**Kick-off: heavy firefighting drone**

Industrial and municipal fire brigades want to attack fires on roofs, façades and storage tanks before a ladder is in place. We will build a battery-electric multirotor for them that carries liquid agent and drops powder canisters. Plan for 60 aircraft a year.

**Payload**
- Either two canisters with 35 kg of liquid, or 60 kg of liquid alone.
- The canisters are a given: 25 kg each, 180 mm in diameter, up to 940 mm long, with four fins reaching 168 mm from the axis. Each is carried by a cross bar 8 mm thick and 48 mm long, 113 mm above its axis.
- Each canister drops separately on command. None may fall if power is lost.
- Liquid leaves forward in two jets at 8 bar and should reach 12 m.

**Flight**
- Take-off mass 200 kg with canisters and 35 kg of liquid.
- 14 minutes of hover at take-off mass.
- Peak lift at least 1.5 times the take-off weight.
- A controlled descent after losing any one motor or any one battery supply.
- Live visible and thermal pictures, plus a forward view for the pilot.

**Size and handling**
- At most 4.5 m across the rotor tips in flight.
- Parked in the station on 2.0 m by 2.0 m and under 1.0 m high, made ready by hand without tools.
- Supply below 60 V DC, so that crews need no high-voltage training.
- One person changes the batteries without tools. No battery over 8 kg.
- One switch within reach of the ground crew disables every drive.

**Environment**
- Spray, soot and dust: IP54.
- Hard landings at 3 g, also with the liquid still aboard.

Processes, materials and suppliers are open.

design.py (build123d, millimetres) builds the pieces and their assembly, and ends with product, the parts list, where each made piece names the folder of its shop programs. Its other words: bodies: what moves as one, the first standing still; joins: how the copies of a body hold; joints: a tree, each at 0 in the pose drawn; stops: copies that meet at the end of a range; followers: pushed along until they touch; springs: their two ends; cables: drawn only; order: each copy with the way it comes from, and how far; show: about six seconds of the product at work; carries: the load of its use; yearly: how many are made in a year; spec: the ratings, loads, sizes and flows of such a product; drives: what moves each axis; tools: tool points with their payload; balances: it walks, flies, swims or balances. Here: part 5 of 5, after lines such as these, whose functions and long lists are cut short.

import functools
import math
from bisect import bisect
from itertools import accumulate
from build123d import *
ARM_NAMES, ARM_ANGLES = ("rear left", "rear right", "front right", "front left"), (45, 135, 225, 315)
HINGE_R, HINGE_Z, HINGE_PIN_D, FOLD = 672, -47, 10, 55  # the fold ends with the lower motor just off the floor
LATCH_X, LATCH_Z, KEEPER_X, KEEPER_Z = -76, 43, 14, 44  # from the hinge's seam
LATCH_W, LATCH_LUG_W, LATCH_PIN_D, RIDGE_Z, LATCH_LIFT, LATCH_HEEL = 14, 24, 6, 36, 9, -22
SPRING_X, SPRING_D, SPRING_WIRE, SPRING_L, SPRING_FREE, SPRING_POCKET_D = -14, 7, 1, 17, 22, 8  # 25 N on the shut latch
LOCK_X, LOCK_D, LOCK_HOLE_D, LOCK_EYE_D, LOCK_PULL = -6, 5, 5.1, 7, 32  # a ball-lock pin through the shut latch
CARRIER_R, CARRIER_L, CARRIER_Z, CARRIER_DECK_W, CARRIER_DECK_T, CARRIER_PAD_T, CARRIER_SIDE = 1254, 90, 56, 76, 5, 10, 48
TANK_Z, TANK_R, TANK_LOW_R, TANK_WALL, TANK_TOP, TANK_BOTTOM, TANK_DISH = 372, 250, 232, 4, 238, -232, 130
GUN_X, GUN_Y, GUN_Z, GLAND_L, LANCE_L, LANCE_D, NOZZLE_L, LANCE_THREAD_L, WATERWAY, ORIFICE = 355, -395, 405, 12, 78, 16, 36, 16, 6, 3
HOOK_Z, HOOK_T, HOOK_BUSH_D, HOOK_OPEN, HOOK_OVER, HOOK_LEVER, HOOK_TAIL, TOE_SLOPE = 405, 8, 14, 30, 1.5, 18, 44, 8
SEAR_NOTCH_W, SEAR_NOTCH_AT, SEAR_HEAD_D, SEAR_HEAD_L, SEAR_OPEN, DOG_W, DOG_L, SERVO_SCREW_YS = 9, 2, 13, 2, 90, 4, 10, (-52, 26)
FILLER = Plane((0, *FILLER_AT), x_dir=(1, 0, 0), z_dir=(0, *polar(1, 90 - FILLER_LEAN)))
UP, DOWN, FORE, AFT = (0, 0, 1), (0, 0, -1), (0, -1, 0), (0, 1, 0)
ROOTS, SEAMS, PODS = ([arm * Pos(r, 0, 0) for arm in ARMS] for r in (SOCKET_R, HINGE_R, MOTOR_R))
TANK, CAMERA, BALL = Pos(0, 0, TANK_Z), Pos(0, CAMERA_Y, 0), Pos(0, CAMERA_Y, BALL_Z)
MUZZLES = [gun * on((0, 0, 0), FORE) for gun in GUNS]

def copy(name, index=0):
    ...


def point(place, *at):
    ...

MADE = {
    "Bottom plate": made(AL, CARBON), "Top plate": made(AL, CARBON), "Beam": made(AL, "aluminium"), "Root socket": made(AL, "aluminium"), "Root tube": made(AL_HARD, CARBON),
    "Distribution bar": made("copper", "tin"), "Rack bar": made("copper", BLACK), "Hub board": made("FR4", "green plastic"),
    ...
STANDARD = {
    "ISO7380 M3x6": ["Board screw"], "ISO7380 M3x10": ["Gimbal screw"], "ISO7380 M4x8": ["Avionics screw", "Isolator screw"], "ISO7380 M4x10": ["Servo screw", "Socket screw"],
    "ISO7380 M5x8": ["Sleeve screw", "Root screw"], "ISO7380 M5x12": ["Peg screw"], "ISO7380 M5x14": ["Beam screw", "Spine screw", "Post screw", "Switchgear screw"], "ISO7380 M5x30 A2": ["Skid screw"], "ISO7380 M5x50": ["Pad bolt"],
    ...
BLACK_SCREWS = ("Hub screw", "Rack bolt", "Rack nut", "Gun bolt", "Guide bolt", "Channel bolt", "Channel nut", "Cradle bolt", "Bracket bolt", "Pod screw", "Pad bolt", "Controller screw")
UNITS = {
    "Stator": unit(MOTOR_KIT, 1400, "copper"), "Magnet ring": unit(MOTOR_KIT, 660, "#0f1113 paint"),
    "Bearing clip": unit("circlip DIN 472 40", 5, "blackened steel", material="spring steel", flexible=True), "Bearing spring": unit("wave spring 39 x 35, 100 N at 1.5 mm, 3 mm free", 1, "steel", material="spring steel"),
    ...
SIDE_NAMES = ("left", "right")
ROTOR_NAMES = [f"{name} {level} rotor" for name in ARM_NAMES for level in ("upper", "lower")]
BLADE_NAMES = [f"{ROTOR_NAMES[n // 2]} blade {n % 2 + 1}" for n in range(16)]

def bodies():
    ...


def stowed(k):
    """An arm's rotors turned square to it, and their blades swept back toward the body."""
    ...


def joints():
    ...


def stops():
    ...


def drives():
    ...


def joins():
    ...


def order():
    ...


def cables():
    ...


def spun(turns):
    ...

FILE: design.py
product = {
    "name": "Coaxial eight-rotor firefighting drone",
    "yearly": 60,
    "pieces": {**{name: {"folder": name.lower().replace(" ", "_").replace("-", "_"), **piece} for name, piece in MADE.items()},
               **{name: {"bought": size, **({"finish": "blackened steel"} if name in BLACK_SCREWS else {})} for size, names in STANDARD.items() for name in names}, **UNITS},
    "bodies": bodies(),
    "joins": list(joins()),
    "joints": list(joints()),
    "stops": list(stops()),
    "drives": list(drives()),
    "followers": [{"joint": f"{side} drop", "between": [copy("Canister", i), copy("Hook", i)], "toward": 1} for i, side in enumerate(SIDE_NAMES)],  # each canister hangs on its hook, and falls when that opens
    "springs": [{"copy": copy("Latch spring", k), "from": ["frame", point(SEAMS[k], LATCH_X + SPRING_X, 0, RIDGE_Z - 1)], "to": [f"{name} latch", point(SEAMS[k], LATCH_X + SPRING_X, 0, RIDGE_Z - 1 + SPRING_L)]}
                for k, name in enumerate(ARM_NAMES)],
    "tools": [{"on": "Tank-1", "at": [0, 0, TANK_Z], "payload_kg": 60}],  # with the canisters off; with both on, the tank takes 35 L
    "carries": [{"on": ["Tank-1"], "newtons": 600}],
    "balances": True,
    "cables": list(cables()),
    "order": order(),
    "show": [{"move": spun(2) | {"camera pan": 60, "camera tilt": -45}, "seconds": 1.5, "steady": True},
             {"move": spun(4) | {"camera pan": -45, "camera roll": 20, "camera tilt": -80}, "seconds": 1.5, "steady": True},
             {"move": spun(5) | {"camera pan": 0, "camera roll": 0, "left release": SEAR_OPEN, "right release": SEAR_OPEN}, "seconds": 0.75, "steady": True},
             {"move": spun(6) | {"left hook": HOOK_OPEN, "right hook": HOOK_OPEN}, "seconds": 0.75, "steady": True},
             {"move": {name: angle + spun(7)[name] for k in range(4) for name, angle in stowed(k).items() if name in ROTOR_NAMES} | {f"{name} lock pin": LOCK_PULL for name in ARM_NAMES} | {"camera tilt": 0}, "seconds": 0.75},
             {"move": {name: angle for k in range(4) for name, angle in stowed(k).items() if name in BLADE_NAMES} | {f"{name} latch": LATCH_LIFT for name in ARM_NAMES}, "seconds": 0.75},
             {"move": {f"{name} fold": FOLD for name in ARM_NAMES}, "seconds": 1.5}],
    "spec": {"grams": 165000, "volts": 52, "watts": 32000, "ip": 54, "run_hours": 0.23,
             "loads": [{"on": "Motor carrier-1", "newtons": 1000, "way": UP, "at": point(PODS[0], 0, 0, CARRIER_Z)}],  # the peak lift of one pod
             "flows": [{"of": "water", "bar": 0, "in": point(TANK * FILLER.location, 0, 0, 5), "out": point(TANK, 0, 38, TANK_BOTTOM - 22), "bore": 11},
                       *({"of": "water", "bar": 8, "in": point(muzzle, 0, 0, 2 - LANCE_THREAD_L), "out": point(muzzle, 0, 0, GLAND_L + LANCE_L + NOZZLE_L - 2), "bore": ORIFICE} for muzzle in MUZZLES)]},
}
